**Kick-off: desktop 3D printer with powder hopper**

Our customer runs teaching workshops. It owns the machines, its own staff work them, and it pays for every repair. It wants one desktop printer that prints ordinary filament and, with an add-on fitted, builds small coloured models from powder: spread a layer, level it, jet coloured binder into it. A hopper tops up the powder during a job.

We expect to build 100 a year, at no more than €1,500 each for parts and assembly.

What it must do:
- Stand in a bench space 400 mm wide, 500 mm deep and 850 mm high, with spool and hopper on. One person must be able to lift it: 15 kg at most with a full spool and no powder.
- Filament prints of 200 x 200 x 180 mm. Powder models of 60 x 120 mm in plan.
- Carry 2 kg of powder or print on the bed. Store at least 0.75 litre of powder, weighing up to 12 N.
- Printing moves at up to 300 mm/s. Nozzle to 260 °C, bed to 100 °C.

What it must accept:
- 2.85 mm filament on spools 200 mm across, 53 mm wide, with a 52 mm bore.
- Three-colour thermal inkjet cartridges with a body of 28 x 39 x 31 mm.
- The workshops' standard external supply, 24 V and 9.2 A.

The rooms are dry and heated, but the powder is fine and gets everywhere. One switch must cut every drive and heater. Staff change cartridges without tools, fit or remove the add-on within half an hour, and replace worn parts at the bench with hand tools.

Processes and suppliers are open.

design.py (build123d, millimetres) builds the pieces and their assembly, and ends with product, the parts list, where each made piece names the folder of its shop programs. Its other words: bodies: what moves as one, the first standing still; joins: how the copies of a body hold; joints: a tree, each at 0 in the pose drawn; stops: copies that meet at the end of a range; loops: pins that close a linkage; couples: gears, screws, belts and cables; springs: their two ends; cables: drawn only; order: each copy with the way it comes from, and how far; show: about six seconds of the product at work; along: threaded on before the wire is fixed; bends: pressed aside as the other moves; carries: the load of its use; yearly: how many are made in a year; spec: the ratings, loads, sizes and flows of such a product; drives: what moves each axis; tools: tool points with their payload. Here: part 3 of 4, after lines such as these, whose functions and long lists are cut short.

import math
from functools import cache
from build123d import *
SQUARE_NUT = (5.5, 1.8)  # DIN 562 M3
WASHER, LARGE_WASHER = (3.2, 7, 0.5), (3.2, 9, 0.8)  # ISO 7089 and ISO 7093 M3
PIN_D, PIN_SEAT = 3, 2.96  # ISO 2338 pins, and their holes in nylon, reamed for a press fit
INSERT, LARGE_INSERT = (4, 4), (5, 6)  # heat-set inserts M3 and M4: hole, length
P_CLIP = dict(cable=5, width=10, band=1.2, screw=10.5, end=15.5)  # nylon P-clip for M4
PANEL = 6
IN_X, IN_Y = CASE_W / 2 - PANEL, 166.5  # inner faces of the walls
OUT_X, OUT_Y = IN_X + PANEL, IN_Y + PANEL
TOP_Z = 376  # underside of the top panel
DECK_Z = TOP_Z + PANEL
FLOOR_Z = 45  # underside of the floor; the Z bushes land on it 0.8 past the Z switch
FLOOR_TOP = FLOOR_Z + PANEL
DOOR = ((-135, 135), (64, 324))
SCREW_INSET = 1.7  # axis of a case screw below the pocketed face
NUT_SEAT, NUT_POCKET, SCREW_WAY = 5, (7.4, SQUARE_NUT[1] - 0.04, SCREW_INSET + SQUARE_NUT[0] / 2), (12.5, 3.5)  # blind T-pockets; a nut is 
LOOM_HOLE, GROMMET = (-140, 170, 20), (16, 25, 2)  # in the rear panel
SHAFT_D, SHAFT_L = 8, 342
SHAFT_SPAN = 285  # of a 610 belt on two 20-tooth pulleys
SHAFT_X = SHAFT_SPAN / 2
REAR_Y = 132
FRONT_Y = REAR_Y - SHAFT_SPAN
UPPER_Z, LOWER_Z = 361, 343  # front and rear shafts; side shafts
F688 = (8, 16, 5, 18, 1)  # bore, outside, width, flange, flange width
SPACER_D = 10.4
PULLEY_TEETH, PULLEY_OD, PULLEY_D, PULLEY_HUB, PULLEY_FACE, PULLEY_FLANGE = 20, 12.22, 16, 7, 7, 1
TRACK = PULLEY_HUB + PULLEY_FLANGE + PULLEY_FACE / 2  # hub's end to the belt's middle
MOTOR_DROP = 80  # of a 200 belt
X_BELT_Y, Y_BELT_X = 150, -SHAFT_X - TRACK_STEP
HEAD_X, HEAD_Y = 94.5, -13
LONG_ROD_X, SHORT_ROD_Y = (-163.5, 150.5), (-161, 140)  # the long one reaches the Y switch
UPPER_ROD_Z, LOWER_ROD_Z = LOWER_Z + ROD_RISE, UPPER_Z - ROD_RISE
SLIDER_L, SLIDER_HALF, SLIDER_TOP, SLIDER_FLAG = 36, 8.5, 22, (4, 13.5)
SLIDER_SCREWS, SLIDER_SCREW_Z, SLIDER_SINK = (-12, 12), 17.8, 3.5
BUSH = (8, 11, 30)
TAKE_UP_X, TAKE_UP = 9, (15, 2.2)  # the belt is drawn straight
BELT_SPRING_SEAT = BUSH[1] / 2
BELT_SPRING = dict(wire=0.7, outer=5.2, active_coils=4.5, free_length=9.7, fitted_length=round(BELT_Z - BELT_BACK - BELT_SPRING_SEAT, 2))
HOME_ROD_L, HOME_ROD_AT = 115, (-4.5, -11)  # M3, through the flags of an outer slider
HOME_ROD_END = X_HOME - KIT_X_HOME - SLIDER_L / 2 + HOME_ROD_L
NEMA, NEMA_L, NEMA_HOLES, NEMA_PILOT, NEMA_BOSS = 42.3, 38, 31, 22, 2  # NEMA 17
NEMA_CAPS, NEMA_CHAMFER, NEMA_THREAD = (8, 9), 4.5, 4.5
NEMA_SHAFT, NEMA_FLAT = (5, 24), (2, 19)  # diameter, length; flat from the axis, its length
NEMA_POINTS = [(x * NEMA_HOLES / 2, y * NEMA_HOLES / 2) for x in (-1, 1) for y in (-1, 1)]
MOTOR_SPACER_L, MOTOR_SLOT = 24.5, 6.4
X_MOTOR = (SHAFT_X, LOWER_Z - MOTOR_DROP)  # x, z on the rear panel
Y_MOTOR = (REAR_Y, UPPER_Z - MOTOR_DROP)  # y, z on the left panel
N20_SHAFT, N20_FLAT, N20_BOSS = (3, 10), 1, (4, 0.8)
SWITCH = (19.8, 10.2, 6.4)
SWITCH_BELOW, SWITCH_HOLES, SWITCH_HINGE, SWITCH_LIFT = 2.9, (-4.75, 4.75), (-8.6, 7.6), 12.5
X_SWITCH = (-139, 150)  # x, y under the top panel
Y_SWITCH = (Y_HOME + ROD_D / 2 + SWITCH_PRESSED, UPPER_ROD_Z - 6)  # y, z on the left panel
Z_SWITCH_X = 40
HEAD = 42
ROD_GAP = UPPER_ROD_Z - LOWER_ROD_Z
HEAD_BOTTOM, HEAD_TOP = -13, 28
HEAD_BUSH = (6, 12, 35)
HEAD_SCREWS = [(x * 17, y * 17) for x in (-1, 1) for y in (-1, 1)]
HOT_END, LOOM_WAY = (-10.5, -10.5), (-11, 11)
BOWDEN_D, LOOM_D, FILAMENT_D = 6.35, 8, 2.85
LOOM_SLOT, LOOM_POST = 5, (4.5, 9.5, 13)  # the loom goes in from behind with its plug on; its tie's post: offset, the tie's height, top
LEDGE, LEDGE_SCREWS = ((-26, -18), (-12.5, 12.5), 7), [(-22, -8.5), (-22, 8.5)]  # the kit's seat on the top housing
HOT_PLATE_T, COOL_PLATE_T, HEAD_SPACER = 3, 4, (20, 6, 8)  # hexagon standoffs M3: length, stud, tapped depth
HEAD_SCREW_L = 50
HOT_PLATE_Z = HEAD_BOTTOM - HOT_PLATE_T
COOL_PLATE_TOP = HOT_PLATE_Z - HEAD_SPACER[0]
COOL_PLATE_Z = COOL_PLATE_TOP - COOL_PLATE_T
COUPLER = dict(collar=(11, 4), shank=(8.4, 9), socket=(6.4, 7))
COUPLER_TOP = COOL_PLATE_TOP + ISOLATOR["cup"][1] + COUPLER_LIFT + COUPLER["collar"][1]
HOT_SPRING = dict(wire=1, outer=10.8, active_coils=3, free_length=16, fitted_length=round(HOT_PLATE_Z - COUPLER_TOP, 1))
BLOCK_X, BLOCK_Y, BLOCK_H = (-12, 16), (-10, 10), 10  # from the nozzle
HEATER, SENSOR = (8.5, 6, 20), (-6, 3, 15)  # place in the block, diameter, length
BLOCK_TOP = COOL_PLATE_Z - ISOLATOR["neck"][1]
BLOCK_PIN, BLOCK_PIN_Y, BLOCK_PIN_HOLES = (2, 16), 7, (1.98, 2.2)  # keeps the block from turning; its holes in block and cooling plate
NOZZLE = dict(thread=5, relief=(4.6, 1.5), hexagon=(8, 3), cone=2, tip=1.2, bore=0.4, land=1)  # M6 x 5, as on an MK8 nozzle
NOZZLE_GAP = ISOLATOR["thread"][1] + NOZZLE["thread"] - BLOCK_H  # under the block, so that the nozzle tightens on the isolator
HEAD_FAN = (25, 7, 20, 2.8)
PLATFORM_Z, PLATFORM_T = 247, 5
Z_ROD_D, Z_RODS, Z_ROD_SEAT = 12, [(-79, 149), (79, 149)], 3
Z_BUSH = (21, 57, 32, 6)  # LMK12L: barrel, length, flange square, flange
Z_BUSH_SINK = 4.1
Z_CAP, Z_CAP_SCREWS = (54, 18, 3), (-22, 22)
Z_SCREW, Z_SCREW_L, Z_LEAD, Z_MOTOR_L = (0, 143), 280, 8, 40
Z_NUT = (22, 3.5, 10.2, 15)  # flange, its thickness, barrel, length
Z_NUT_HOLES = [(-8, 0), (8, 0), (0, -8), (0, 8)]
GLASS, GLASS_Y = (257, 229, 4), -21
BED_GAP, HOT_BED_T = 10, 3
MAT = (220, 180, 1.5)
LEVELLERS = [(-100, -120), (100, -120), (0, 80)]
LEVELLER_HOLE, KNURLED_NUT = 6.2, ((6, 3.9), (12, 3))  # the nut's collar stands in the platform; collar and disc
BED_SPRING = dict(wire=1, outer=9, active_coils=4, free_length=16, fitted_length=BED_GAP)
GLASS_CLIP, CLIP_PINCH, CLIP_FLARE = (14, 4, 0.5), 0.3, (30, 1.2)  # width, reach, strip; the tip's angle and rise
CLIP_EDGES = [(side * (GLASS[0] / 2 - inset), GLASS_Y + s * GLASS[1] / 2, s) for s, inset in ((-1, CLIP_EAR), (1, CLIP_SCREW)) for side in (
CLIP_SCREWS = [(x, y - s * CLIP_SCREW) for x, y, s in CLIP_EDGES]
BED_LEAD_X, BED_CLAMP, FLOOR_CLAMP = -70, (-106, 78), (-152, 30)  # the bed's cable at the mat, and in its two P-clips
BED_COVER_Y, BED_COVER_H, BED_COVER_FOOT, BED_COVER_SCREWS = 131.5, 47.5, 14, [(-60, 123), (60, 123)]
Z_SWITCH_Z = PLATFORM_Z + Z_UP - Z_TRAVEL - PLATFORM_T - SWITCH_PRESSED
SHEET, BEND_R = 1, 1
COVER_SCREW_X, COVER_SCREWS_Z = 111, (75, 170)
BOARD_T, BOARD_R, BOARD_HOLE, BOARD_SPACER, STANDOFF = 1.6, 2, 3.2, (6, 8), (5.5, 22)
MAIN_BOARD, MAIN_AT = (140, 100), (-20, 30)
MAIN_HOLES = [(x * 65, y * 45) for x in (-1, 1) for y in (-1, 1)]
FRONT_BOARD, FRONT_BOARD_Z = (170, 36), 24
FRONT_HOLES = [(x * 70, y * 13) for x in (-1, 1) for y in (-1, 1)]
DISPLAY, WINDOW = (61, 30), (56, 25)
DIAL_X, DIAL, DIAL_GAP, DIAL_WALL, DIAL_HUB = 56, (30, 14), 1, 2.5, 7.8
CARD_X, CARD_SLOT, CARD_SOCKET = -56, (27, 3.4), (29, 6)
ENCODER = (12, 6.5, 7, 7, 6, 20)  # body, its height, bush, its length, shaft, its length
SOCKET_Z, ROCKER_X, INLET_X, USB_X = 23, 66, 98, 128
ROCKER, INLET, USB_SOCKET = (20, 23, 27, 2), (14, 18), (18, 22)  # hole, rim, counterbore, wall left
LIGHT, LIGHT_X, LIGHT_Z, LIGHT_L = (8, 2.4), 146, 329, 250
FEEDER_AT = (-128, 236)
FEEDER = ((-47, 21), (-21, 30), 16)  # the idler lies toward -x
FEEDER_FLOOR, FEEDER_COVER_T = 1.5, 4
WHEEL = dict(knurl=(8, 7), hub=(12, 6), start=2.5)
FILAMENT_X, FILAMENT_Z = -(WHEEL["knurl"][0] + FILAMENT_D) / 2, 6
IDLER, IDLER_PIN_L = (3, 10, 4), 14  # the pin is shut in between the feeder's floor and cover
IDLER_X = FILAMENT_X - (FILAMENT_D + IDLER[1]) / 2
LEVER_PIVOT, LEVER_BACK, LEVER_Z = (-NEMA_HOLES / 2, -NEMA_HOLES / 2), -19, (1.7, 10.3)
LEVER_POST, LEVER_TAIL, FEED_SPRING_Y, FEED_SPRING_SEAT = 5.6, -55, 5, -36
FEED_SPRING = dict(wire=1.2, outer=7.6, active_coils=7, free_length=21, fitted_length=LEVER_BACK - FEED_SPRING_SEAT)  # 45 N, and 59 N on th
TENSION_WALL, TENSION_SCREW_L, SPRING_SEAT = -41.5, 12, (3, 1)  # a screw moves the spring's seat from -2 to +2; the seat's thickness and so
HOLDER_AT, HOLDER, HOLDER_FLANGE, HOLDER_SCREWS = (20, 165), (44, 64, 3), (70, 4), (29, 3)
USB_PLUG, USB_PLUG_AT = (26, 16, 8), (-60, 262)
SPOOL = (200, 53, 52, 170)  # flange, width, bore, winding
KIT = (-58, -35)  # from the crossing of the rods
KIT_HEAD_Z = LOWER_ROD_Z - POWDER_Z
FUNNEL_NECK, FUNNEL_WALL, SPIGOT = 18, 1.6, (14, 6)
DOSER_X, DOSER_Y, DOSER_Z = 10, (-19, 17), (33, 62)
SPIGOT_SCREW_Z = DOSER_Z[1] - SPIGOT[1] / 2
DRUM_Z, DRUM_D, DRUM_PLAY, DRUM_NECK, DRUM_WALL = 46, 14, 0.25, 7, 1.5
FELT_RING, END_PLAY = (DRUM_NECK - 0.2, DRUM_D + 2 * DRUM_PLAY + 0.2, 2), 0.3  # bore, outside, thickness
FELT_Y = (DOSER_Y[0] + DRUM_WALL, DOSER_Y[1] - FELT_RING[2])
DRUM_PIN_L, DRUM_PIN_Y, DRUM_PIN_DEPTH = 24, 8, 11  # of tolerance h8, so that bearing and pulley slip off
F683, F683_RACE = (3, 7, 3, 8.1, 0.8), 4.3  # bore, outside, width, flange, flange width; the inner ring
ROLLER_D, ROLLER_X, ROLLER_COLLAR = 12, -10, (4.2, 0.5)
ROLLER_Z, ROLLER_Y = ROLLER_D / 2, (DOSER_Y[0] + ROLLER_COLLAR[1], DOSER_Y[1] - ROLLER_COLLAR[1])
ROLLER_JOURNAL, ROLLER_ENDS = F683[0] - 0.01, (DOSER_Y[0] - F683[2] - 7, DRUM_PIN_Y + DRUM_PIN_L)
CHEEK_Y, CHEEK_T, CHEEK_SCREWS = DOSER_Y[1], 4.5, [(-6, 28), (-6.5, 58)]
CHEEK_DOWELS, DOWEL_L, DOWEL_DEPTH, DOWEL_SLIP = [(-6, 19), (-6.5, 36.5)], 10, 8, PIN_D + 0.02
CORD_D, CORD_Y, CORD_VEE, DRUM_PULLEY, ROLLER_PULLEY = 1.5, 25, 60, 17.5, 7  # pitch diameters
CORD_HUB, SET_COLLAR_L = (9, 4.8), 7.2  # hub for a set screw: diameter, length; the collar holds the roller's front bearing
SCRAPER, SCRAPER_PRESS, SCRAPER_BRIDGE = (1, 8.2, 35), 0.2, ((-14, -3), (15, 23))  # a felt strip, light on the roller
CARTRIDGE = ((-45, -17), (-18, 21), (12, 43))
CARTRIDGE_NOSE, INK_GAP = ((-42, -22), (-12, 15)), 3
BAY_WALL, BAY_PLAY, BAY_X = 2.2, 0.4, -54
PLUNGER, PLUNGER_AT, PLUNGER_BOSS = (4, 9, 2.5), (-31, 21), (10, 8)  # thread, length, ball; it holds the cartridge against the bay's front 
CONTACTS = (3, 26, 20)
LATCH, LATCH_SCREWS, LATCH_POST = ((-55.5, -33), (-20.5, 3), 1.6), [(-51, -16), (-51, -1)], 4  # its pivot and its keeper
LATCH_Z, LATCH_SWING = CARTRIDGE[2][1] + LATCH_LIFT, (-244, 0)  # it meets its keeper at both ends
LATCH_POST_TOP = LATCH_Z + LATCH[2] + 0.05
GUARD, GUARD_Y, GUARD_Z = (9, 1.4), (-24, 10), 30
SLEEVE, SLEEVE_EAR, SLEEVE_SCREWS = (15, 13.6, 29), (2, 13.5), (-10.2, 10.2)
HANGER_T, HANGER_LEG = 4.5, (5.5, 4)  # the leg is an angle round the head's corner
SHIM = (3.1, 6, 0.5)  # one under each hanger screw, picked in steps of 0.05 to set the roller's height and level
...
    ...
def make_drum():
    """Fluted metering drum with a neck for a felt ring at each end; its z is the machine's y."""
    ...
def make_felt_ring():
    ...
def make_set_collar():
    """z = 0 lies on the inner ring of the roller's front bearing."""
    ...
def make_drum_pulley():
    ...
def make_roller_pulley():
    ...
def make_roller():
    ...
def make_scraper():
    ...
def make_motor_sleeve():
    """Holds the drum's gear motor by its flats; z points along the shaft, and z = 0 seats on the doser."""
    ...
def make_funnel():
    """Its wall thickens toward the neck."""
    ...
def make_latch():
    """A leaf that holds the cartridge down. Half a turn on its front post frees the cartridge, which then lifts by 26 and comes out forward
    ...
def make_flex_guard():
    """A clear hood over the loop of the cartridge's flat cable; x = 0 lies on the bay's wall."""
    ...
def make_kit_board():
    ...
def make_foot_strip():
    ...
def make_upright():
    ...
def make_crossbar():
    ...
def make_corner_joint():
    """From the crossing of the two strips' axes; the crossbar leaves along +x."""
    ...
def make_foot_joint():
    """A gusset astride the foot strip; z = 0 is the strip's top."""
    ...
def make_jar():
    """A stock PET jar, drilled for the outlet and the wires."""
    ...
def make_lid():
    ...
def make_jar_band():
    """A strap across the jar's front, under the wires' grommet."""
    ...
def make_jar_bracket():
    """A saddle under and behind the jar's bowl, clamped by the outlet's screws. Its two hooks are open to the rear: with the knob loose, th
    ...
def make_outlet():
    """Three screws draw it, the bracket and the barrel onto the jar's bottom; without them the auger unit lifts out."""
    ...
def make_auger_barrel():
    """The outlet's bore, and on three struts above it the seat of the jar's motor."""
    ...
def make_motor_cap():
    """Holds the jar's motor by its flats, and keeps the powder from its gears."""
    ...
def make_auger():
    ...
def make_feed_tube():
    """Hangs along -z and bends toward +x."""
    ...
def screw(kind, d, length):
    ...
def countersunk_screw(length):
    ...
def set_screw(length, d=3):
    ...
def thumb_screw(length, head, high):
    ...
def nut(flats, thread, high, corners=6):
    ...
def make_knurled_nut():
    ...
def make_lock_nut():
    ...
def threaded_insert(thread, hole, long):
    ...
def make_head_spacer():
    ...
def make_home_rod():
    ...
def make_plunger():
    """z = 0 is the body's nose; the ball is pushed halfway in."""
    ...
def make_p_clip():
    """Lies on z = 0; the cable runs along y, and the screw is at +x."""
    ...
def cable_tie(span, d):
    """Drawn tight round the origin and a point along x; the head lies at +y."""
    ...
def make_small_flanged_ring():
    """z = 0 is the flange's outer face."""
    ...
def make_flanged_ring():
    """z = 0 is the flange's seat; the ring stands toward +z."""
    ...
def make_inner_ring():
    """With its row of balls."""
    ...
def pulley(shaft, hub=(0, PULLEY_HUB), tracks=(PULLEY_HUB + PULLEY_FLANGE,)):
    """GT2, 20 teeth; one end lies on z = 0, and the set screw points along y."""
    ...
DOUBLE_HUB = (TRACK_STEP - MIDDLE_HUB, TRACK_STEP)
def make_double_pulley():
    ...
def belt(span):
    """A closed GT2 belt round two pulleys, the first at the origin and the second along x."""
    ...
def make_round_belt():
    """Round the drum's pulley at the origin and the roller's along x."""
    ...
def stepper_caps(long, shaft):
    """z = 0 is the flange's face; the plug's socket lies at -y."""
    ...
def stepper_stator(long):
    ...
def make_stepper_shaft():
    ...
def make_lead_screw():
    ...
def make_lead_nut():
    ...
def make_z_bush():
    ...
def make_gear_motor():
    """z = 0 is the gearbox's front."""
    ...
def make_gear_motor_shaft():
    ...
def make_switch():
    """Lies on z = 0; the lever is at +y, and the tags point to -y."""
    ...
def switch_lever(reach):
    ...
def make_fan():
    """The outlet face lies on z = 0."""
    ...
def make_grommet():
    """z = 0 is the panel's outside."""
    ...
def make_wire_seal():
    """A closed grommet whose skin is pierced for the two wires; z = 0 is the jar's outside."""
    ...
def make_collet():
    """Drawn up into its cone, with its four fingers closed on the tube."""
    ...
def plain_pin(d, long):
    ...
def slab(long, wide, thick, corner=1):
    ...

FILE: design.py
def make_light_strip():
    with BuildPart() as light:
        Box(LIGHT_L, LIGHT[0], 0.8, align=LOW)
        with GridLocations(LIGHT_L / 15, 0, 15, 1):
            Box(5, 5, LIGHT[1], align=LOW)
    return light.part


def make_card_socket():
    with BuildPart() as socket:
        Box(*CARD_SOCKET, BOARD_SPACER[1], align=LOW)
        block(both(12.2), both(1.2), (1, BOARD_SPACER[1]), CUT)  # SD card, 24 x 2.1
    return socket.part


def make_encoder():
    body, high, bush, bush_l, shaft, _ = ENCODER
    with BuildPart() as encoder:
        Box(body, body, high, align=LOW)
        boss(bush, (0, 0, high), Z, bush_l)
        bore(shaft + 0.06, (0, 0, 3), Z, high + bush_l)
    return encoder.part


def make_encoder_shaft():
    top = ENCODER[1] + ENCODER[5]
    with BuildPart() as shaft:
        boss(ENCODER[4], (0, 0, 3.05), Z, top - 3.05)
        block((1.5, 4), both(4), (top - 10, top), CUT)
    return shaft.part


def make_rocker_housing():
    """z = 0 is the panel's outside."""
    d, rim, _, wall = ROCKER
    with BuildPart() as housing:
        turned([(0, -16), (d / 2, -16), (d / 2, 0), (rim / 2, 0), (rim / 2, 2, 0.8), (d / 2 - 1.5, 2), (d / 2 - 1.5, -4), (0, -4)])
        for s in (-1, 1):
            extrude(outline([(s * (d / 2 - 1), -wall), (s * (d / 2 + 0.5), -wall), (s * (d / 2 - 0.3), -wall - 6), (s * (d / 2 - 1), -wall - 6)], Plane.XZ), 1.5, both=True)  # catches
            block(both(2.4), (s * 4 - 0.4, s * 4 + 0.4), (-23, -16))
        bore(2.06, (1 - d / 2, 0, 0.5), X, d - 2)
    return housing.part


def make_rocker():
    d = ROCKER[0] - 4.6
    with BuildPart() as rocker:
        boss(d, (0, 0, -1), Z, 7)
        extrude(outline([(-d, 1), (0, 3), (d, 9), (-d, 9)], Plane.YZ), d, both=True, mode=CUT)
        boss(2, (1.05 - ROCKER[0] / 2, 0, 0.5), X, ROCKER[0] - 2.1)
    return rocker.part


def panel_socket(size, mouth):
    """A threaded socket with a nut behind the panel; z = 0 is the panel's outside."""
    d, rim = size
    with BuildPart() as socket:
        turned([(0, -20), (d / 2 - 1.5, -20), (d / 2 - 1.5, -12), (d / 2, -12), (d / 2, 0), (rim / 2, 0), (rim / 2, 2, 0.6), (0, 2)])
        with BuildSketch(Plane.XY.offset(2)):
            RectangleRounded(*mouth)
        extrude(amount=-10, mode=CUT)
    return socket.part


def make_usb_plug():
    """USB-A, 12 x 4.5; the lead leaves at the origin, along -x."""
    long, wide, thick = USB_PLUG
    with BuildPart() as plug:
        block((0, long), both(wide / 2), both(thick / 2))
        fillet(plug.edges().filter_by(Axis.X), 2)
        block((long, long + 12), both(6), both(2.25))
    return plug.part


def make_spool():
    flange, wide, hub, winding = SPOOL
    with BuildPart() as spool:
        turned([(hub / 2, 0), (flange / 2, 0), (flange / 2, 3), (winding / 2, 3), (winding / 2, wide - 3), (flange / 2, wide - 3), (flange / 2, wide), (hub / 2, wide)])
    return spool.part


def make_cartridge():
    """A small three-colour cartridge with its nozzle logic on the head, of the HP 301 kind."""
    x, y, z = CARTRIDGE
    with BuildPart() as cartridge:
        with BuildSketch(Plane.XY.offset(z[0])):
            window(x, y, 1.5, Mode.ADD)
        extrude(amount=z[1] - z[0])
        block(*CARTRIDGE_NOSE, (INK_GAP, z[0]))
        block((x[1] - 6, x[1] - 4), (y[0] + 4, y[1] - 4), (z[1], z[1] + 3))  # finger grip
    return cartridge.part


# ================================================================ places
FLIP = Rot(180, 0, 0)
FRONT, REAR = at((0, -OUT_Y, 0), Y, -X), at((0, OUT_Y, 0), -Y, X)
LEFT, RIGHT = at((-OUT_X, 0, 0), X, Y), at((OUT_X, 0, 0), -X, -Y)
TOP, FLOOR = Pos(0, 0, TOP_Z), Pos(0, 0, FLOOR_Z)
CASE_JOINTS = [wall * pocket * Pos(0, 0, PANEL - SCREW_INSET) for wall in (FRONT, REAR) for pocket in WALL_POCKETS]
CASE_JOINTS += [deck * pocket * Pos(0, 0, SCREW_INSET) for deck in (TOP, FLOOR) for pocket in DECK_POCKETS]


def upright(origin, way, turn=0):
    """The place whose z points along a level way, and whose y points up."""
    return at(origin, way, Z.cross(way)) * Rot(0, 0, turn)


# The shafts in their order: rear, front, left, right. Each is its middle and its direction.
SHAFTS = [(Vector(0, y, UPPER_Z), X) for y in (REAR_Y, FRONT_Y)] + [(Vector(x, 0, LOWER_Z), Y) for x in both(SHAFT_X)]
BEARINGS = [at(middle + way * s * (IN_X if way == X else IN_Y), way * s) for middle, way in SHAFTS for s in (-1, 1)]
HALF_TOOTH = 180 / PULLEY_TEETH
PULLEYS = [  # the belt's middle on the shaft, the way that the hub points, the turn that meshes the teeth
    ((SHAFT_X, REAR_Y, UPPER_Z), X, 0), ((-SHAFT_X, FRONT_Y, UPPER_Z), -X, HALF_TOOTH), ((SHAFT_X, FRONT_Y, UPPER_Z), X, HALF_TOOTH),
    ((-SHAFT_X, FRONT_Y, LOWER_Z), -Y, 0), ((-SHAFT_X, REAR_Y, LOWER_Z), Y, 0), ((SHAFT_X, FRONT_Y, LOWER_Z), -Y, HALF_TOOTH),
    ((SHAFT_X, REAR_Y, LOWER_Z), Y, HALF_TOOTH), ((SHAFT_X, X_BELT_Y, LOWER_Z), Y, 0),
    ((Y_BELT_X, REAR_Y, UPPER_Z), -X, 0), ((X_MOTOR[0], X_BELT_Y, X_MOTOR[1]), Y, 0), ((Y_BELT_X, *Y_MOTOR), X, 0)]
DOUBLE = 8
TRACKS = [PULLEY_FLANGE + PULLEY_FACE / 2 if k == DOUBLE else TRACK for k in range(len(PULLEYS))]
PULLEY_AT = [upright(Vector(point) + way * track, -way, turn) for (point, way, turn), track in zip(PULLEYS, TRACKS)]
PULLEY_SCREWS = [place * at((0, PULLEY_D / 2, sum(DOUBLE_HUB) / 2 if k == DOUBLE else PULLEY_HUB / 2), Y) for k, place in enumerate(PULLEY_AT)]
SPACER_AT = [place * FLIP for place in PULLEY_AT]
SPACER_L = [(IN_X if way.X else IN_Y) - F688[4] - Vector(point).dot(way) - track for (point, way, _), track in zip(PULLEYS, TRACKS)]
SLIDERS = [at((-SHAFT_X, HEAD_Y, LOWER_Z), Z, -Y), at((SHAFT_X, HEAD_Y, LOWER_Z), Z, Y), at((HEAD_X, REAR_Y, UPPER_Z), -Z, X), at((HEAD_X, FRONT_Y, UPPER_Z), -Z, -X)]
XY_MOTORS = [upright((X_MOTOR[0], IN_Y - MOTOR_SPACER_L, X_MOTOR[1]), Y), upright((MOTOR_SPACER_L - IN_X, *Y_MOTOR), -X)]
MOTOR_SEATS = [place * Pos(x, y, MOTOR_SPACER_L + PANEL) for place in XY_MOTORS for x, y in NEMA_POINTS]
FEED = upright((FEEDER_AT[0], OUT_Y, FEEDER_AT[1]), Y)
MOTOR_SHAFTS = XY_MOTORS + [FEED * Pos(0, 0, -PANEL)]
MOTORS = [MOTOR_SHAFTS[0], MOTOR_SHAFTS[1] * Rot(0, 0, -90), MOTOR_SHAFTS[2]]  # the Y motor's plug faces the rear
Z_MOTOR = Pos(*Z_SCREW, FLOOR_Z)
SWITCHES = [at((*X_SWITCH, TOP_Z - SWITCH[2]), Z, -Y), at((-IN_X, *Y_SWITCH), X, Z), REAR * Pos(Z_SWITCH_X, Z_SWITCH_Z, PANEL)]
SWITCH_SEATS = [SWITCHES[0] * Pos(0, 0, SWITCH[2] + PANEL)] + [place * Pos(0, 0, -PANEL) * FLIP for place in SWITCHES[1:]]
COVER_SCREWS = [REAR * Pos(x, z) * FLIP for x in both(COVER_SCREW_X) for z in COVER_SCREWS_Z]
MAIN, DISPLAY_MOUNT = at((*MAIN_AT, FLOOR_Z), -Z, -X), FRONT * Pos(0, FRONT_BOARD_Z, PANEL)
BOARD_POSTS = [MAIN * Pos(*p) for p in MAIN_HOLES] + [DISPLAY_MOUNT * Pos(*p) for p in FRONT_HOLES]
BOARD_BACK = BOARD_SPACER[1] + BOARD_T
TRAY_AT = Pos(0, 0, BOARD_BACK + STANDOFF[1] + SHEET)
DISPLAY_FACE = at((0, BOARD_SPACER[1] - IN_Y, FRONT_BOARD_Z), -Y, X)
ROCKER_AT, INLET_AT, USB_AT = (upright((x, OUT_Y, SOCKET_Z), Y) for x in (ROCKER_X, INLET_X, USB_X))
HOLDER_PLACE = upright((HOLDER_AT[0], OUT_Y, HOLDER_AT[1]), Y)
SPOOL_AT = HOLDER_PLACE * Pos(0, (HOLDER[0] - SPOOL[2]) / 2, 8)
HEAD_AT = Pos(HEAD_X, HEAD_Y, LOWER_ROD_Z)
HOT = HEAD_AT * Pos(*HOT_END)
BLOCK_AT = HOT * Pos(0, 0, BLOCK_TOP)
FAN_AT = HEAD_AT * upright((0, HEAD / 2, COOL_PLATE_Z + COOL_PLATE_T / 2 + HEAD_FAN[2] / 2), Y)
COLLETS = [HOT * Pos(0, 0, HEAD_TOP), FEED * at((FILAMENT_X, FEEDER[1][1], FILAMENT_Z), Y, X)]
BED = Pos(0, 0, PLATFORM_Z)
KIT_AT = HEAD_AT * Pos(*KIT, -KIT_HEAD_Z)
JAR = Pos(*JAR_AT)
GEAR_MOTORS = [KIT_AT * upright((0, DOSER_Y[0], DRUM_Z), Y), JAR * at((0, 0, POD_Z), -Z, X)]
ROLLER_BEARINGS = [KIT_AT * at((ROLLER_X, y, ROLLER_Z), way) for y, way in ((DOSER_Y[0], -Y), (CHEEK_Y, Y))]
DRUM_AT, ROLLER_AT = (KIT_AT * upright((x, 0, z), Y) for x, z in ((0, DRUM_Z), (ROLLER_X, ROLLER_Z)))
DRUM_BEARING = DRUM_AT * Pos(0, 0, CHEEK_Y)
COLLAR_AT = KIT_AT * upright((ROLLER_X, DOSER_Y[0] - F683[2], ROLLER_Z), -Y, 180)  # its screw points down, clear of the front bar
HUB_SCREWS = [place * at((0, CORD_HUB[0] / 2, end - CORD_HUB[1] / 2), Y) for place, end in ((DRUM_AT, ROLLER_ENDS[1]), (ROLLER_AT, ROLLER_ENDS[1]), (COLLAR_AT, SET_COLLAR_L))]
FELT_RINGS = [DRUM_AT * Pos(0, 0, y) for y in FELT_Y] + [JAR * Pos(0, 0, POD_Z - POD_BASE[1] - FELT_RING[2])]
KIT_SCREWS = [GEAR_MOTORS[0] * Pos(0, z, -SLEEVE_EAR[0]) * FLIP for z in SLEEVE_SCREWS] + [KIT_AT * place for place in (
    *[Pos(x, y, LATCH_POST_TOP + WASHER[2]) for x, y in LATCH_SCREWS],
    *[at((BAY_X - GUARD[1], y, z), -X) for y, z in GUARD_SCREWS],
    *[Pos(x, y, KIT_BOARD_AT[2] + KIT_BOARD_T) for x, y in KIT_POSTS],
    at((-SPIGOT[0] / 2 - 6.5, 0, SPIGOT_SCREW_Z), -X))] + [JAR * Pos(x, y, POD_Z + POD_RIM + POD_LUG[1]) for x, y in POD_SCREWS]
KNOB_AT = JAR * Pos(KNOB_X, *BAR_IN_JAR)
IDLER_AT = FEED * Pos(IDLER_X, 0, FILAMENT_Z - IDLER[2] / 2)
TENSIONER = FEED * at((FEED_SPRING_SEAT, FEED_SPRING_Y, FILAMENT_Z), -X)
HOME_ROD = SLIDERS[2] * at((0, *HOME_ROD_AT), X, Z) * Rot(0, 0, 30)
P_CLIPS = [BED * Pos(*BED_CLAMP), Pos(*FLOOR_CLAMP, FLOOR_TOP)]

GLASS_CLIPS = [BED * Pos(x, y, BED_GAP) * Rot(0, 0, 90 + 90 * s) for x, y, s in CLIP_EDGES]


def copies_at(places, piece):
    return [place * piece for place in places]


if __name__ == "__main__":
    assembly = Compound(children=[
        FRONT * make_front_panel(),  # Front panel-1
        REAR * make_rear_panel(),  # Rear panel-1
        LEFT * make_left_panel(),  # Left panel-1
        RIGHT * make_right_panel(),  # Right panel-1
        TOP * make_top_panel(),  # Top panel-1
        FLOOR * make_floor_panel(),  # Floor panel-1
        *copies_at([joint * at((0, PANEL, 0), Y) for joint in CASE_JOINTS], screw("button", 3, 16)),  # Case screw
        *copies_at([joint * at((0, -NUT_SEAT, 0), -Y, X) for joint in CASE_JOINTS], nut(SQUARE_NUT[0], 3, SQUARE_NUT[1], 4)),  # Square nut
        Pos(IN_X, IN_Y, FLOOR_TOP) * make_right_cover(),  # Right cover-1
        Pos(-IN_X, IN_Y, FLOOR_TOP) * make_left_cover(),  # Left cover-1
        REAR * Pos(*LOOM_HOLE[:2]) * make_grommet(),  # Grommet-1
        *copies_at(COVER_SCREWS, screw("button", 3, 10)),  # Cover screw
        *copies_at([place * Pos(0, 0, -PANEL - SHEET) * FLIP for place in COVER_SCREWS], nut(5.5, 3, 2.4)),  # Nut
        *copies_at([FRONT * Pos(x, sum(DOOR[1]) / 2, PANEL) * Rot(0, 0, 90) for x in both(LIGHT_X)] + [FRONT * Pos(0, LIGHT_Z, PANEL)], make_light_strip()),  # Light strip

        *copies_at(BEARINGS, make_flanged_ring()),  # Shaft bearing outer
        *copies_at(BEARINGS, make_inner_ring()),  # Shaft bearing inner
        *copies_at([at(middle - way * SHAFT_L / 2, way) for middle, way in SHAFTS], make_shaft()),  # Shaft
        *copies_at(PULLEY_AT[:8], pulley(SHAFT_D)),  # Pulley
        PULLEY_AT[DOUBLE] * make_double_pulley(),  # Double pulley-1
        *copies_at(PULLEY_AT[9:], pulley(NEMA_SHAFT[0])),  # Motor pulley
        *copies_at(PULLEY_SCREWS[:9], set_screw(4)),  # Set screw
        *copies_at(PULLEY_SCREWS[9:], set_screw(6)),  # Motor set screw
        *copies_at(SPACER_AT[:3], sleeve(8.2, SPACER_D, SPACER_L[0])),  # Shaft spacer
        *copies_at([SPACER_AT[3], SPACER_AT[5]], sleeve(8.2, SPACER_D, SPACER_L[3])),  # Shaft washer
        SPACER_AT[4] * sleeve(8.2, SPACER_D, SPACER_L[4]),  # Long spacer-1
        SPACER_AT[7] * sleeve(8.2, SPACER_D, SPACER_L[7]),  # Short spacer-1
        SPACER_AT[8] * sleeve(8.2, SPACER_D, SPACER_L[8]),  # Thick washer-1
        *copies_at([at((x, REAR_Y, UPPER_Z), X, -Y) for x in both(SHAFT_X)] + [at((-SHAFT_X, y, LOWER_Z), Y, X) for y in (REAR_Y, FRONT_Y)], belt(SHAFT_SPAN)),  # Long belt
        *copies_at([at(PULLEYS[k][0], PULLEYS[k][1], -Z) for k in (7, 8)], belt(MOTOR_DROP)),  # Short belt
        *copies_at(SLIDERS, make_inner_slider()),  # Inner slider
        *copies_at(SLIDERS, make_outer_slider()),  # Outer slider
        *copies_at([place * at((-BUSH[2] / 2, 0, 0), X) for place in SLIDERS], sleeve(BUSH[0] + 0.06, *BUSH[1:])),  # Slider bush
        *copies_at([place * Pos(TAKE_UP_X, 0, BELT_SPRING_SEAT) for place in SLIDERS], coil(BELT_SPRING)),  # Belt spring
        *copies_at([place * at((x, SLIDER_SINK - SLIDER_HALF, SLIDER_SCREW_Z), -Y) for place in SLIDERS for x in SLIDER_SCREWS], screw("pan", 2.9, 13)),  # Slider screw
        at((LONG_ROD_X[0], HEAD_Y, UPPER_ROD_Z), X) * make_long_rod(),  # Long rod-1
        at((HEAD_X, SHORT_ROD_Y[0], LOWER_ROD_Z), Y) * make_short_rod(),  # Short rod-1
        *copies_at(MOTORS, stepper_caps(NEMA_L, NEMA_SHAFT[0])),  # Stepper caps
        *copies_at(MOTORS, stepper_stator(NEMA_L)),  # Stepper stator
        *copies_at(MOTOR_SHAFTS, make_stepper_shaft()),  # Stepper shaft
        *copies_at(XY_MOTORS, make_motor_spacer()),  # Motor spacer
        *copies_at(MOTOR_SEATS[:4] + [KIT_AT * Pos(x, y, LATCH_POST_TOP) for x, y in LATCH_SCREWS], sleeve(*WASHER)),  # Washer
        *copies_at(MOTOR_SEATS[4:], sleeve(*LARGE_WASHER)),  # Large washer
        *copies_at([seat * Pos(0, 0, (WASHER if k < 4 else LARGE_WASHER)[2]) for k, seat in enumerate(MOTOR_SEATS)], screw("button", 3, 35)),  # Motor screw
        *copies_at(SWITCHES, make_switch()),  # Limit switch
        SWITCHES[0] * switch_lever(26),  # Long switch lever-1
        *copies_at(SWITCHES[1:], switch_lever(16)),  # Switch lever
        *copies_at([seat * Pos(x, 0) for seat in SWITCH_SEATS for x in SWITCH_HOLES], screw("button", 2.5, 12)),  # Switch screw
        HOME_ROD * Pos(0, 0, HOME_ROD_END) * make_home_rod(),  # Home rod-1
        *copies_at([HOME_ROD * side * Pos(0, 0, SLIDER_L / 2) for side in (Location(), FLIP)], nut(5.5, 3, 2.4)),  # Nut

        HEAD_AT * make_lower_housing(),  # Lower housing-1
        HEAD_AT * make_middle_housing(),  # Middle housing-1
        HEAD_AT * make_upper_housing(),  # Upper housing-1
        *copies_at([HEAD_AT * at(Z * z - way * HEAD_BUSH[2] / 2, way) for way, z in ((Y, 0), (X, ROD_GAP))], sleeve(HEAD_BUSH[0] + 0.04, *HEAD_BUSH[1:])),  # Head bush
        HEAD_AT * Pos(0, 0, HOT_PLATE_Z) * make_hot_plate(),  # Hot plate-1
        *copies_at([HEAD_AT * Pos(x, y, COOL_PLATE_TOP) for x, y in HEAD_SCREWS], make_head_spacer()),  # Head spacer
        HEAD_AT * Pos(0, 0, COOL_PLATE_Z) * make_cooling_plate(),  # Cooling plate-1
        *copies_at([HEAD_AT * Pos(x, y, HEAD_TOP) for x, y in HEAD_SCREWS], thumb_screw(HEAD_SCREW_L, 7, 8)),  # Head screw
        HEAD_AT * Pos(*LOOM_WAY, HEAD_TOP + LOOM_POST[1]) * cable_tie(LOOM_POST[0], LOOM_D - 0.2),  # Cable tie-1
        *copies_at([HEAD_AT * Pos(x, y, HEAD_TOP) for x, y in LEDGE_SCREWS] + [TENSIONER * Pos(0, 0, FEED_SPRING_SEAT - FEEDER[0][0]), KNOB_AT * Pos(0, 0, -WOOD / 2 - JOINT_PLAY)], threaded_insert(3, *INSERT)),  # Insert
        *copies_at([HEAD_AT * Pos(x, y, HEAD_TOP) for x, y in LEDGE_SCREWS], sleeve(*SHIM)),  # Shim
        *copies_at([HEAD_AT * Pos(x, y, HEAD_TOP + SHIM[2] + HANGER_T) for x, y in LEDGE_SCREWS], thumb_screw(10, 7, 8)),  # Hanger screw
        HOT * Pos(0, 0, COOL_PLATE_TOP) * make_isolator(),  # Isolator-1
        HOT * Pos(0, 0, COUPLER_TOP - COUPLER["collar"][1]) * make_coupler(),  # Coupler-1
        HOT * Pos(0, 0, COUPLER_TOP) * coil(HOT_SPRING),  # Hot end spring-1
        BLOCK_AT * make_heater_block(),  # Heater block-1
        BLOCK_AT * Pos(0, BLOCK_PIN_Y, -BLOCK_H) * plain_pin(*BLOCK_PIN),  # Block pin-1
        BLOCK_AT * Pos(0, 0, -BLOCK_H - NOZZLE_GAP) * make_nozzle(),  # Nozzle-1
        BLOCK_AT * at((HEATER[0], BLOCK_Y[1], -BLOCK_H / 2), -Y) * plain_pin(*HEATER[1:]),  # Heater-1
        BLOCK_AT * at((SENSOR[0], BLOCK_Y[1], -BLOCK_H / 2), -Y) * plain_pin(*SENSOR[1:]),  # Sensor-1
        *copies_at([BLOCK_AT * at((x + s * (d / 2 + 4), 5, -BLOCK_H / 2), X * s) for (x, d, _), s in ((SENSOR, -1), (HEATER, 1))], set_screw(4)),  # Set screw
        FAN_AT * make_fan(),  # Head fan-1
        *copies_at([FAN_AT * Pos(x, -HEAD_FAN[2] / 2, HEAD_FAN[1]) for x in both(HEAD_FAN[2] / 2)], screw("button", 2.5, 12)),  # Fan screw
        *copies_at(COLLETS, make_collet()),  # Collet
        *copies_at(COLLETS, make_tube_clip()),  # Tube clip

        *copies_at([Pos(x, y, FLOOR_Z) for x, y in Z_RODS], make_z_rod()),  # Z rod
        *copies_at([Pos(x, y, FLOOR_Z - Z_CAP[2]) for x, y in Z_RODS], make_z_cap()),  # Z cap
        *copies_at([at((x, y, FLOOR_Z - Z_CAP[2]), -Z) for x, y in Z_CAP_POINTS] + [Z_MOTOR * Pos(x, y, PANEL) for x, y in NEMA_POINTS], screw("button", 3, 10)),  # Floor screw
        Z_MOTOR * stepper_caps(Z_MOTOR_L, 8),  # Z motor caps-1
        Z_MOTOR * stepper_stator(Z_MOTOR_L),  # Z motor stator-1
        Z_MOTOR * make_lead_screw(),  # Lead screw-1
        BED * Pos(*Z_SCREW, -PLATFORM_T) * make_lead_nut(),  # Lead nut-1
        *copies_at([BED * Pos(x, y) for x, y in Z_NUT_POINTS], screw("button", 3, 8)),  # Lead nut screw
        BED * make_platform(),  # Platform-1
        *copies_at([BED * Pos(x, y, -PLATFORM_T) for x, y in Z_RODS], make_z_bush()),  # Z bush
        *copies_at([BED * at((x, y, Z_BUSH_SINK - Z_BUSH[3] - PLATFORM_T), -Z) for x, y in PLATFORM_M4], screw("cap", 4, 8)),  # Bush screw
        BED * make_bed_cover(),  # Bed cover-1
        *copies_at([BED * Pos(x, y, SHEET) for x, y in BED_COVER_SCREWS], screw("button", 3, 6)),  # Short screw
        BED * Pos(0, 0, BED_GAP) * make_heated_plate(),  # Heated plate-1
        BED * Pos(0, GLASS_Y, BED_GAP - MAT[2]) * slab(*MAT, 5),  # Heater mat-1
        *copies_at(P_CLIPS, make_p_clip()),  # P-clip
        *copies_at([place * Pos(P_CLIP["screw"], 0, 2 * P_CLIP["band"]) for place in P_CLIPS], screw("button", 4, 8)),  # P-clip screw
        *copies_at([BED * Pos(x, y) for x, y in LEVELLERS], coil(BED_SPRING)),  # Bed spring
        *copies_at([BED * Pos(x, y, BED_GAP + HOT_BED_T) for x, y in LEVELLERS], countersunk_screw(20)),  # Levelling screw
        *copies_at([BED * at((x, y, KNURLED_NUT[0][1] - PLATFORM_T), -Z) for x, y in LEVELLERS], make_knurled_nut()),  # Levelling nut
        BED * Pos(0, GLASS_Y, BED_GAP + HOT_BED_T) * slab(*GLASS, 3),  # Glass-1
        *copies_at(GLASS_CLIPS, make_glass_clip()),  # Glass clip
        *copies_at([BED * Pos(x, y, BED_GAP + HOT_BED_T) for x, y in CLIP_SCREWS], countersunk_screw(8)),  # Clip screw
        *copies_at([BED * at((x, y, BED_GAP - GLASS_CLIP[2]), -Z) for x, y in CLIP_SCREWS], make_lock_nut()),  # Lock nut

        FEED * make_feeder_housing(),  # Feeder housing-1
        FEED * Pos(0, 0, FEEDER[2]) * make_feeder_cover(),  # Feeder cover-1
        FEED * make_feeder_lever(),  # Feeder lever-1
        FEED * Pos(0, 0, WHEEL["start"]) * make_feed_wheel(),  # Feed wheel-1
        FEED * at((0, NEMA_FLAT[0] + 4, WHEEL["start"] + WHEEL["knurl"][1] + WHEEL["hub"][1] / 2), Y) * set_screw(4),  # Set screw-12
        IDLER_AT * sleeve(IDLER[0], 5.2, IDLER[2]),  # Idler inner-1
        IDLER_AT * sleeve(5.26, *IDLER[1:]),  # Idler outer-1
        FEED * Pos(IDLER_X, 0, LEVER_Z[0]) * plain_pin(PIN_D, IDLER_PIN_L),  # Idler pin-1
        FEED * at((FEED_SPRING_SEAT, FEED_SPRING_Y, FILAMENT_Z), X) * coil(FEED_SPRING),  # Feeder spring-1
        TENSIONER * make_spring_seat(),  # Spring seat-1
        TENSIONER * Pos(0, 0, SPRING_SEAT[0] - SPRING_SEAT[1] + TENSION_SCREW_L) * screw("button", 3, TENSION_SCREW_L),  # Tension screw-1
        *copies_at([FEED * Pos(x, y, FEEDER[2] + FEEDER_COVER_T) for x, y in NEMA_POINTS], screw("button", 3, 30)),  # Feeder screw
        HOLDER_PLACE * make_spool_holder(),  # Spool holder-1
        *copies_at([HOLDER_PLACE * Pos(x, y, HOLDER_FLANGE[1]) for x, y in HOLDER_POINTS], screw("button", 3, 10)),  # Holder screw
        SPOOL_AT * make_spool(),  # Spool-1

        MAIN * Pos(0, 0, BOARD_SPACER[1]) * make_main_board(),  # Main board-1
        DISPLAY_FACE * Pos(0, 0, -BOARD_T) * make_display_board(),  # Display board-1
        *copies_at([post * Pos(0, 0, -PANEL) * FLIP for post in BOARD_POSTS], screw("button", 3, 20)),  # Board screw
        *copies_at(BOARD_POSTS, sleeve(3.2, *BOARD_SPACER)),  # Board spacer
        *copies_at([post * Pos(0, 0, BOARD_BACK) for post in BOARD_POSTS], nut(STANDOFF[0], 3, STANDOFF[1])),  # Standoff
        *copies_at([post * TRAY_AT for post in BOARD_POSTS], screw("button", 3, 6)),  # Short screw
        MAIN * TRAY_AT * FLIP * make_main_cover(),  # Main cover-1
        DISPLAY_MOUNT * TRAY_AT * FLIP * make_display_cover(),  # Display cover-1
        DISPLAY_FACE * slab(*DISPLAY, BOARD_SPACER[1] - 0.3),  # Display-1
        DISPLAY_FACE * Pos(CARD_X, 0) * make_card_socket(),  # Card socket-1
        DISPLAY_FACE * Pos(DIAL_X, 0) * make_encoder(),  # Encoder-1
        DISPLAY_FACE * Pos(DIAL_X, 0) * make_encoder_shaft(),  # Encoder shaft-1
        DISPLAY_FACE * Pos(DIAL_X, 0, BOARD_SPACER[1] + PANEL + DIAL_GAP) * make_dial(),  # Dial-1
        ROCKER_AT * make_rocker_housing(),  # Power switch-1
        ROCKER_AT * make_rocker(),  # Rocker-1
        INLET_AT * panel_socket(INLET, (10, 10, 4.9)),  # Power inlet-1
        INLET_AT * Pos(0, 0, -PANEL) * FLIP * nut(INLET[1], INLET[0], 3),  # Inlet nut-1
        USB_AT * panel_socket(USB_SOCKET, (8.5, 7.8, 1)),  # USB socket-1
        USB_AT * Pos(0, 0, -PANEL) * FLIP * nut(USB_SOCKET[1], USB_SOCKET[0], 3),  # USB nut-1
        Pos(*USB_PLUG_AT, USB_PLUG[2] / 2) * make_usb_plug(),  # USB plug-1

        KIT_AT * make_carrier(),  # Carrier-1
        KIT_AT * Pos(0, CHEEK_Y, 0) * make_cheek(),  # Cheek-1
        *copies_at([KIT_AT * at((x, CHEEK_Y + CHEEK_T, z), Y) for x, z in CHEEK_SCREWS], screw("pan", 2.2, 9.5)),  # Cheek screw
        *copies_at([KIT_AT * at((x, CHEEK_Y - DOWEL_DEPTH, z), Y) for x, z in CHEEK_DOWELS], plain_pin(PIN_D, DOWEL_L)),  # Dowel
        DRUM_AT * make_drum(),  # Drum-1
        DRUM_AT * Pos(0, 0, DRUM_PIN_Y) * plain_pin(PIN_D, DRUM_PIN_L),  # Drum pin-1
        DRUM_BEARING * sleeve(F683[0], F683_RACE, F683[2]),  # Drum bearing inner-1
        DRUM_BEARING * make_small_flanged_ring(),  # Drum bearing outer-1
        DRUM_AT * make_drum_pulley(),  # Drum pulley-1
        *copies_at(FELT_RINGS, make_felt_ring()),  # Felt ring
        ROLLER_AT * make_roller(),  # Roller-1
        ROLLER_AT * make_roller_pulley(),  # Roller pulley-1
        COLLAR_AT * make_set_collar(),  # Set collar-1
        *copies_at(HUB_SCREWS, set_screw(3)),  # Hub screw
        *copies_at(ROLLER_BEARINGS, sleeve(F683[0], F683_RACE, F683[2])),  # Roller bearing inner
        *copies_at(ROLLER_BEARINGS, make_small_flanged_ring()),  # Roller bearing outer
        KIT_AT * at((0, CORD_Y, DRUM_Z), Y, (ROLLER_X, 0, ROLLER_Z - DRUM_Z)) * make_round_belt(),  # Round belt-1
        KIT_AT * at((ROLLER_X - SCRAPER[0] / 2, DOSER_Y[1] - SCRAPER[2], ROLLER_D - SCRAPER_PRESS), X, Y) * make_scraper(),  # Scraper-1
        *copies_at(GEAR_MOTORS, make_gear_motor()),  # Gear motor
        *copies_at(GEAR_MOTORS, make_gear_motor_shaft()),  # Gear motor shaft
        GEAR_MOTORS[0] * make_motor_sleeve(),  # Motor sleeve-1
        KIT_AT * Pos(0, 0, DOSER_Z[1]) * make_funnel(),  # Funnel-1
        KIT_AT * make_cartridge(),  # Cartridge-1
        KIT_AT * upright((CARTRIDGE[0][0] - CONTACTS[0], sum(CARTRIDGE[1]) / 2, CARTRIDGE[2][0] + CONTACTS[2] / 2), X) * slab(*CONTACTS[1:], CONTACTS[0]),  # Contact block-1
        KIT_AT * at(PLUNGER_MOUTH, Y) * threaded_insert(PLUNGER[0], *LARGE_INSERT),  # Plunger insert-1
        KIT_AT * at(PLUNGER_MOUTH - Y * PLUNGER_BOSS[1], -Y) * make_plunger(),  # Plunger-1
        KIT_AT * Pos(0, 0, LATCH_Z) * make_latch(),  # Latch-1
        KIT_AT * Pos(BAY_X, 0, 0) * make_flex_guard(),  # Flex guard-1
        KIT_AT * Pos(*KIT_BOARD_AT) * make_kit_board(),  # Kit board-1
        *copies_at(KIT_SCREWS, screw("pan", 2.2, 6.5)),  # Kit screw

        *copies_at([at((x, FRAME_Y - FOOT_STRIP_L / 2, DECK_Z + WOOD / 2), Y, X) for x in both(FRAME_X)], make_foot_strip()),  # Foot strip
        *copies_at([Pos(x, FRAME_Y, DECK_Z + WOOD) for x in both(FRAME_X)], make_foot_joint()),  # Foot joint
        *copies_at([Pos(x, FRAME_Y, DECK_Z + WOOD) for x in both(FRAME_X)], make_upright()),  # Upright
        *copies_at([at((s * FRAME_X, FRAME_Y, BAR_Z), Z, -X * s) for s in (-1, 1)], make_corner_joint()),  # Corner joint
        at((-CROSSBAR_L / 2, FRAME_Y, BAR_Z), X, Y) * make_crossbar(),  # Crossbar-1
        JAR * make_jar_bracket(),  # Jar bracket-1
        KNOB_AT * at((0, 0, -WOOD / 2 - 8), -Z) * thumb_screw(8, 10, 9),  # Clamp knob-1
        JAR * make_jar(),  # Jar-1
        JAR * Pos(0, 0, LID_Z) * make_lid(),  # Lid-1
        JAR * make_jar_band(),  # Jar band-1
        JAR * at((0, -JAR_R, WIRE_HOLE[1]), -Y) * make_wire_seal(),  # Wire seal-1
        JAR * make_outlet(),  # Outlet-1
        *copies_at([JAR * at((x, y, -OUTLET[1]), -Z) for x, y in OUTLET_SCREWS], screw("pan", 2.2, 16)),  # Outlet screw
        JAR * make_auger_barrel(),  # Auger barrel-1
        JAR * make_auger(),  # Auger-1
        JAR * at((0, -N20_FLAT - AUGER_SCREW[1], AUGER_SCREW_Z), -Y) * set_screw(*AUGER_SCREW[::-1]),  # Auger screw-1
        JAR * Pos(0, 0, POD_Z) * make_motor_cap(),  # Motor cap-1
        JAR * Pos(0, 0, TUBE_SEAT - OUTLET[1]) * Rot(0, 0, TUBE_TOWARD) * make_feed_tube(),  # Feed tube-1
    ])


# ================================================================ product
def each(name, *numbers):
    return [f"{name}-{k}" for k in numbers]


def run(name, first, last):
    return each(name, *range(first, last + 1))


def made(name, material, finish, **more):
    return {name: {"folder": name.lower().replace(" ", "_"), "material": material, "finish": finish, **more}}


def bought(name, what, material, finish, grams, **more):
    return {name: {"bought": what, "material": material, "finish": finish, "grams": grams, **more}}


def thread(d, pitch, start, end, male=False):
    return {"male": male, "d": d, "pitch": pitch, "from": list(start), "to": list(end)}


def spot(place, *point):
    return [round(v, 2) for v in (place * Pos(*point)).position]


def toward(place):
    """Where a place's z points."""
    return [round(v, 4) for v in Plane(place).z_dir]


def hinge(name, on, place, **more):
    return {"name": name, "type": "hinge", "on": on, "moves": name, "at": spot(place), "axis": toward(place), **more}

def put(copies, way=None, travel=40, **more):
    step = {"put": [copies] if isinstance(copies, str) else copies, **more}
    return {**step, "from": [round(v, 4) for v in way], "travel": travel} if way else step


def group(name, *steps):
    return {"group": name, "steps": list(steps)}


STEPPER = "NEMA 17 stepper motor, 42 x 38, D shaft 5, 0.36 N m, 1.4 A"
SCREW_STEPPER = "lead screw stepper motor 17 x 40, Tr8 x 8, 280 long, 0.42 N m, 1.7 A"
GEAR_MOTOR = "N20 gear motor, 12 V, 100 rpm, 0.03 N m"
SMALL_BEARING = "sealed flanged ball bearing F683-2RS, 3 x 7 x 3"
LIMIT_SWITCH = "limit switch 20 x 10 with a lever, 5 A"
ROCKER_SWITCH = "round rocker switch, hole 20, on-off, 10 A"
ROTARY = "menu encoder 12 mm with push switch, 20 detents, D shaft 6 x 20"
MOTOR_THREADS = [thread(3, 0.5, (x, y, 0), (x, y, -NEMA_THREAD)) for x, y in NEMA_POINTS]
PULLEY_THREAD = lambda shaft, z=PULLEY_HUB / 2: [thread(3, 0.5, (0, shaft / 2, z), (0, PULLEY_D / 2, z))]
THUMB_THREAD = lambda length: [thread(3, 0.5, (0, 0, -length), (0, 0, min(0, 10 - length)), True)]
WHITE, BLACK, GREY, BLUE = "#eef0f5 plastic", "black plastic", "#8c9194 plastic", "#0a8fc4 plastic"
LAMINATE = "phenolic laminate"

PIECES = {
    **made("Front panel", LAMINATE, WHITE), **made("Rear panel", LAMINATE, WHITE), **made("Top panel", LAMINATE, WHITE), **made("Floor panel", LAMINATE, WHITE),
    **made("Left panel", "acrylic", "#dde6f0 plastic"), **made("Right panel", "acrylic", "#dde6f0 plastic"),
    **made("Right cover", "steel DC01", "white paint"), **made("Left cover", "steel DC01", "white paint"), **made("Bed cover", "steel DC01", "white paint"),
    **made("Main cover", "steel DC01", "white paint"), **made("Display cover", "steel DC01", "white paint"),
    **made("Shaft", "hardened shaft steel", "ground steel"), **made("Z rod", "hardened shaft steel", "ground steel"),
    **made("Long rod", "hardened shaft steel", "ground steel"), **made("Short rod", "hardened shaft steel", "ground steel"),
    **made("Inner slider", "PA12", BLACK), **made("Outer slider", "PA12", BLACK), **made("Motor spacer", "PA12", BLACK),
    **made("Belt spring", "spring steel", "steel"), **made("Hot end spring", "stainless steel 304", "stainless steel"),
    **made("Bed spring", "stainless steel 304", "stainless steel"), **made("Feeder spring", "spring steel", "steel"),
    **made("Lower housing", "PA12", BLACK), **made("Middle housing", "PA12", BLACK), **made("Upper housing", "PA12", BLACK), **made("Tube clip", "PA12", "#1f55c8 plastic"),
    **made("Hot plate", "aluminium 6061-T6", "aluminium"), **made("Cooling plate", "aluminium 6061-T6", "aluminium"),
    **made("Isolator", "stainless steel 303", "stainless steel", threads=[thread(6, 1, (0, 0, -12.5), (0, 0, -7), True)]),
    **made("Coupler", "PTFE", WHITE),
    **made("Heater block", "brass C360", "brass", threads=[thread(6, 1, (0, 0, 0), (0, 0, -BLOCK_H))]),
    **made("Nozzle", "brass C360", "brass", threads=[thread(6, 1, (0, 0, 1.5), (0, 0, NOZZLE["thread"]), True)]),
    **made("Z cap", "steel DC01", "zinc steel"), **made("Platform", "aluminium 6061-T6", "aluminium"), **made("Heated plate", "aluminium 6061-T6", "aluminium"),
    **made("Glass clip", "stainless spring steel 301", "stainless steel", flexible=True),
    **made("Feeder housing", "PA12", BLACK), **made("Feeder cover", "PA12", BLACK), **made("Feeder lever", "PA12", BLACK), **made("Spring seat", "PA12", BLACK),
    **made("Feed wheel", "stainless steel 303", "stainless steel"), **made("Spool holder", "PA12", BLACK), **made("Dial", "PA12", WHITE),
    **made("Main board", "FR4", "green"), **made("Display board", "FR4", "green"), **made("Kit board", "FR4", "white"),
    **made("Carrier", "PA12", "#d5dbd6 plastic"), **made("Cheek", "PA12", "#d5dbd6 plastic"), **made("Drum", "PA12", WHITE), **made("Motor sleeve", "PA12", GREY),
    **made("Roller", "stainless steel 303", "polished steel"), **made("Scraper", "felt", "felt"), **made("Funnel", "PA12", WHITE),
    **made("Drum pulley", "aluminium 6061-T6", "aluminium"), **made("Roller pulley", "aluminium 6061-T6", "aluminium"), **made("Set collar", "aluminium 6061-T6", "aluminium"),
    **made("Felt ring", "felt", "felt"),
    **made("Latch", "PETG", "#1673d2 plastic", flexible=True), **made("Flex guard", "resin", "clear"),
    **made("Foot strip", "beech", "beech"), **made("Upright", "beech", "beech"), **made("Crossbar", "beech", "beech"),
    **made("Foot joint", "PA12", "#b4b9bd plastic"), **made("Corner joint", "PA12", "#a3a8ad plastic"), **made("Jar bracket", "PA12", "#b4b9bd plastic"),
    **made("Jar band", "PA12", "#6f7173 plastic"),
    **made("Outlet", "PA12", WHITE), **made("Auger barrel", "PA12", WHITE),
    **made("Auger", "PA12", WHITE), **made("Motor cap", "PA12", WHITE), **made("Feed tube", "PVC", "#f2f1ea plastic"),

    **{name: {"bought": size} for name, size in {
        "Case screw": "ISO7380 M3x16", "Cover screw": "ISO7380 M3x10", "Floor screw": "ISO7380 M3x10", "Motor screw": "ISO7380 M3x35", "Feeder screw": "ISO7380 M3x30",
        "Board screw": "ISO7380 M3x20", "Lead nut screw": "ISO7380 M3x8", "Short screw": "ISO7380 M3x6",
        "Switch screw": "ISO7380 M2.5x12", "Fan screw": "ISO7380 M2.5x12", "Bush screw": "ISO4762 M4x8", "Levelling screw": "ISO10642 M3x20",
        "Clip screw": "ISO10642 M3x8", "Set screw": "ISO4026 M3x4", "Motor set screw": "ISO4026 M3x6", "Hub screw": "ISO4026 M3x3", "Nut": "ISO4032 M3", "Lock nut": "ISO10511 M3", "Washer": "ISO7089 M3", "Levelling nut": "DIN466 M3", "Insert": "INSERT M3x4",
        "Slider screw": "TAPPING 2.9x13", "Holder screw": "ISO7380 M3x10", "Outlet screw": "TAPPING 2.2x16", "Kit screw": "TAPPING 2.2x6.5", "Cheek screw": "TAPPING 2.2x9.5", "Idler pin": "ISO2338 3x14",
        "Plunger insert": "INSERT M4x6", "Tension screw": "ISO7380 M3x12", "P-clip screw": "ISO7380 M4x8", "Home rod": "ROD M3x115", "Block pin": "ISO2338 2x16", "Drum pin": "ISO2338 3x24", "Dowel": "ISO2338 3x10",
        "Idler inner": "BEARING 623", "Idler outer": "BEARING 623"}.items()},
    **bought("Large washer", "large washer ISO7093 M3, 9 x 0.8", "steel", "zinc steel", 0.35),
    **bought("Roller bearing outer", SMALL_BEARING, "bearing steel", "ground steel", 0.38), **bought("Roller bearing inner", SMALL_BEARING, "bearing steel", "ground steel", 0.15),
    **bought("Drum bearing outer", SMALL_BEARING, "bearing steel", "ground steel", 0.38), **bought("Drum bearing inner", SMALL_BEARING, "bearing steel", "ground steel", 0.15),
    **bought("Plunger", "ball plunger M4 x 9, slot, steel, 4 to 9 N", "steel", "blackened steel", 0.7, threads=[thread(PLUNGER[0], 0.7, (0, 0, 0), (0, 0, -PLUNGER[1]), True)]),
    **bought("Auger screw", "set screw M2 x 3, stainless", "stainless steel", "stainless steel", 0.06, threads=[thread(AUGER_SCREW[0], -0.4, (0, 0, 0), (0, 0, -AUGER_SCREW[1]), True)]),
    **bought("P-clip", "nylon P-clip 5 mm, 10 wide, M4, black", "pa6", BLACK, 0.6, flexible=True),
    **bought("Cable tie", "cable tie 2.5 x 100, nylon, 80 N", "pa66", BLACK, 0.3, flexible=True),
    **bought("Jar", "clear PET storage jar, 1 l, neck 89", "PET", "clear", 72), **bought("Lid", "ribbed PP screw lid for neck 89", "PP", BLUE, 16),
    **bought("Square nut", "square nut DIN 562 M3", "steel", "zinc steel", 0.35, threads=[thread(3, 0.5, (0, 0, 0), (0, 0, SQUARE_NUT[1]))]),
    **bought("Standoff", "hexagon standoff M3 x 22", "brass", "brass", 3.6, threads=[thread(3, 0.5, (0, 0, 0), (0, 0, STANDOFF[1]))]),
    **bought("Board spacer", "round spacer M3 x 8, bore 3.2, outside 6, nylon", "nylon", WHITE, 0.2),
    **bought("Head spacer", "hexagon standoff M3 x 20 + 6, male-female", "brass", "brass", 4.45,
             threads=[thread(3, 0.5, (0, 0, 0), (0, 0, -HEAD_SPACER[1]), True), thread(3, 0.5, (0, 0, HEAD_SPACER[0]), (0, 0, HEAD_SPACER[0] - HEAD_SPACER[2]))]),
    **bought("Head screw", f"knurled thumb screw M3 x {HEAD_SCREW_L}", "stainless steel", "stainless steel", 5, threads=THUMB_THREAD(HEAD_SCREW_L)),
    **bought("Hanger screw", "knurled thumb screw M3 x 10", "stainless steel", "stainless steel", 2.8, threads=THUMB_THREAD(10)),
    **bought("Shim", "shim ring DIN 988, 3 x 6 x 0.5", "steel", "steel", 0.1),
    **bought("Clamp knob", "thumb screw M3 x 8 with a plastic head", "steel", "#d9b243 plastic", 1.3, threads=THUMB_THREAD(8)),
    **bought("Shaft bearing outer", "sealed flanged ball bearing F688-2RS, 8 x 16 x 5", "bearing steel", "ground steel", 3),
    **bought("Shaft bearing inner", "sealed flanged ball bearing F688-2RS, 8 x 16 x 5", "bearing steel", "ground steel", 1.2),
    **bought("Pulley", "timing pulley GT2, 20 teeth, 6 mm belt, bore 8", "aluminium 6061", "aluminium", 4.7, threads=PULLEY_THREAD(SHAFT_D)),
    **bought("Double pulley", "double timing pulley GT2, 2 x 20 teeth, 6 mm belts, bore 8", "aluminium 6061", "aluminium", 6.3, threads=PULLEY_THREAD(SHAFT_D, sum(DOUBLE_HUB) / 2)),
    **bought("Motor pulley", "timing pulley GT2, 20 teeth, 6 mm belt, bore 5", "aluminium 6061", "aluminium", 6, threads=PULLEY_THREAD(NEMA_SHAFT[0])),
    **{name: {"bought": f"round spacer 8.2 x {SPACER_D} x {SPACER_L[k]:g}, nylon", "material": "nylon", "finish": BLACK, "grams": round(0.04 * SPACER_L[k], 2)}
       for name, k in (("Shaft spacer", 0), ("Shaft washer", 3), ("Long spacer", 4), ("Short spacer", 7), ("Thick washer", 8))},
    **bought("Long belt", "GT2 timing belt, 6 wide, endless, 610 long, 305 teeth", "rubber", "black rubber", 4.6, flexible=True),
    **bought("Short belt", "GT2 timing belt, 6 wide, endless, 200 long, 100 teeth", "rubber", "black rubber", 1.5, flexible=True),
    **bought("Round belt", "round drive belt 1.5 mm, polyurethane, endless, 112 long", "TPU", "black rubber", 0.3, flexible=True),  # stretched by 8% to 121
    **bought("Slider bush", "sintered bronze bush 8 x 11 x 30", "sintered bronze", "bronze", 9),
    **bought("Head bush", "linear ball bush 6 x 12 x 35, long, 320 N", "bearing steel", "ground steel", 16),
    **bought("Z bush", "linear ball bush 12 x 21 x 57, long, square flange, 657 N", "bearing steel", "ground steel", 100),
    **bought("Stepper caps", STEPPER, "die-cast aluminium", "aluminium", 53, threads=MOTOR_THREADS),
    **bought("Stepper stator", STEPPER, "laminated steel", "black paint", 203),
    **bought("Stepper shaft", STEPPER, "stainless steel 303", "ground steel", 4.1),
    **bought("Z motor caps", SCREW_STEPPER, "die-cast aluminium", "aluminium", 54, threads=MOTOR_THREADS),
    **bought("Z motor stator", SCREW_STEPPER, "laminated steel", "black paint", 220),
    **bought("Lead screw", SCREW_STEPPER, "stainless steel 304", "rolled steel", 93),
    **bought("Lead nut", SCREW_STEPPER, "brass", "brass", 14, threads=[thread(3, 0.5, (x, y, 0), (x, y, -Z_NUT[1])) for x, y in Z_NUT_HOLES]),
    **bought("Gear motor", GEAR_MOTOR, "steel", "zinc steel", 8.5),
    **bought("Gear motor shaft", GEAR_MOTOR, "steel", "steel", 0.7),
    **bought("Limit switch", LIMIT_SWITCH, "pbt", BLACK, 1.6, threads=[thread(2.5, 0.45, (x, 0, 0), (x, 0, SWITCH[2])) for x in SWITCH_HOLES]),
    **bought("Switch lever", LIMIT_SWITCH, "stainless steel 301", "stainless steel", 0.15, flexible=True),
    **bought("Long switch lever", LIMIT_SWITCH, "stainless steel 301", "stainless steel", 0.22, flexible=True),
    **bought("Heater", "cartridge heater 6 x 20, 24 V 35 W", "stainless steel 304", "stainless steel", 4),
    **bought("Sensor", "temperature sensor PT100, 3 x 15", "stainless steel 304", "stainless steel", 1),
    **bought("Heater mat", "silicone heating mat 220 x 180, 24 V 140 W, with PT100 sensor and thermal fuse", "silicone", "#b5482a rubber", 75),
    **bought("Grommet", "open grommet for hole 20, panel 6, bore 16", "rubber", "black rubber", 2),
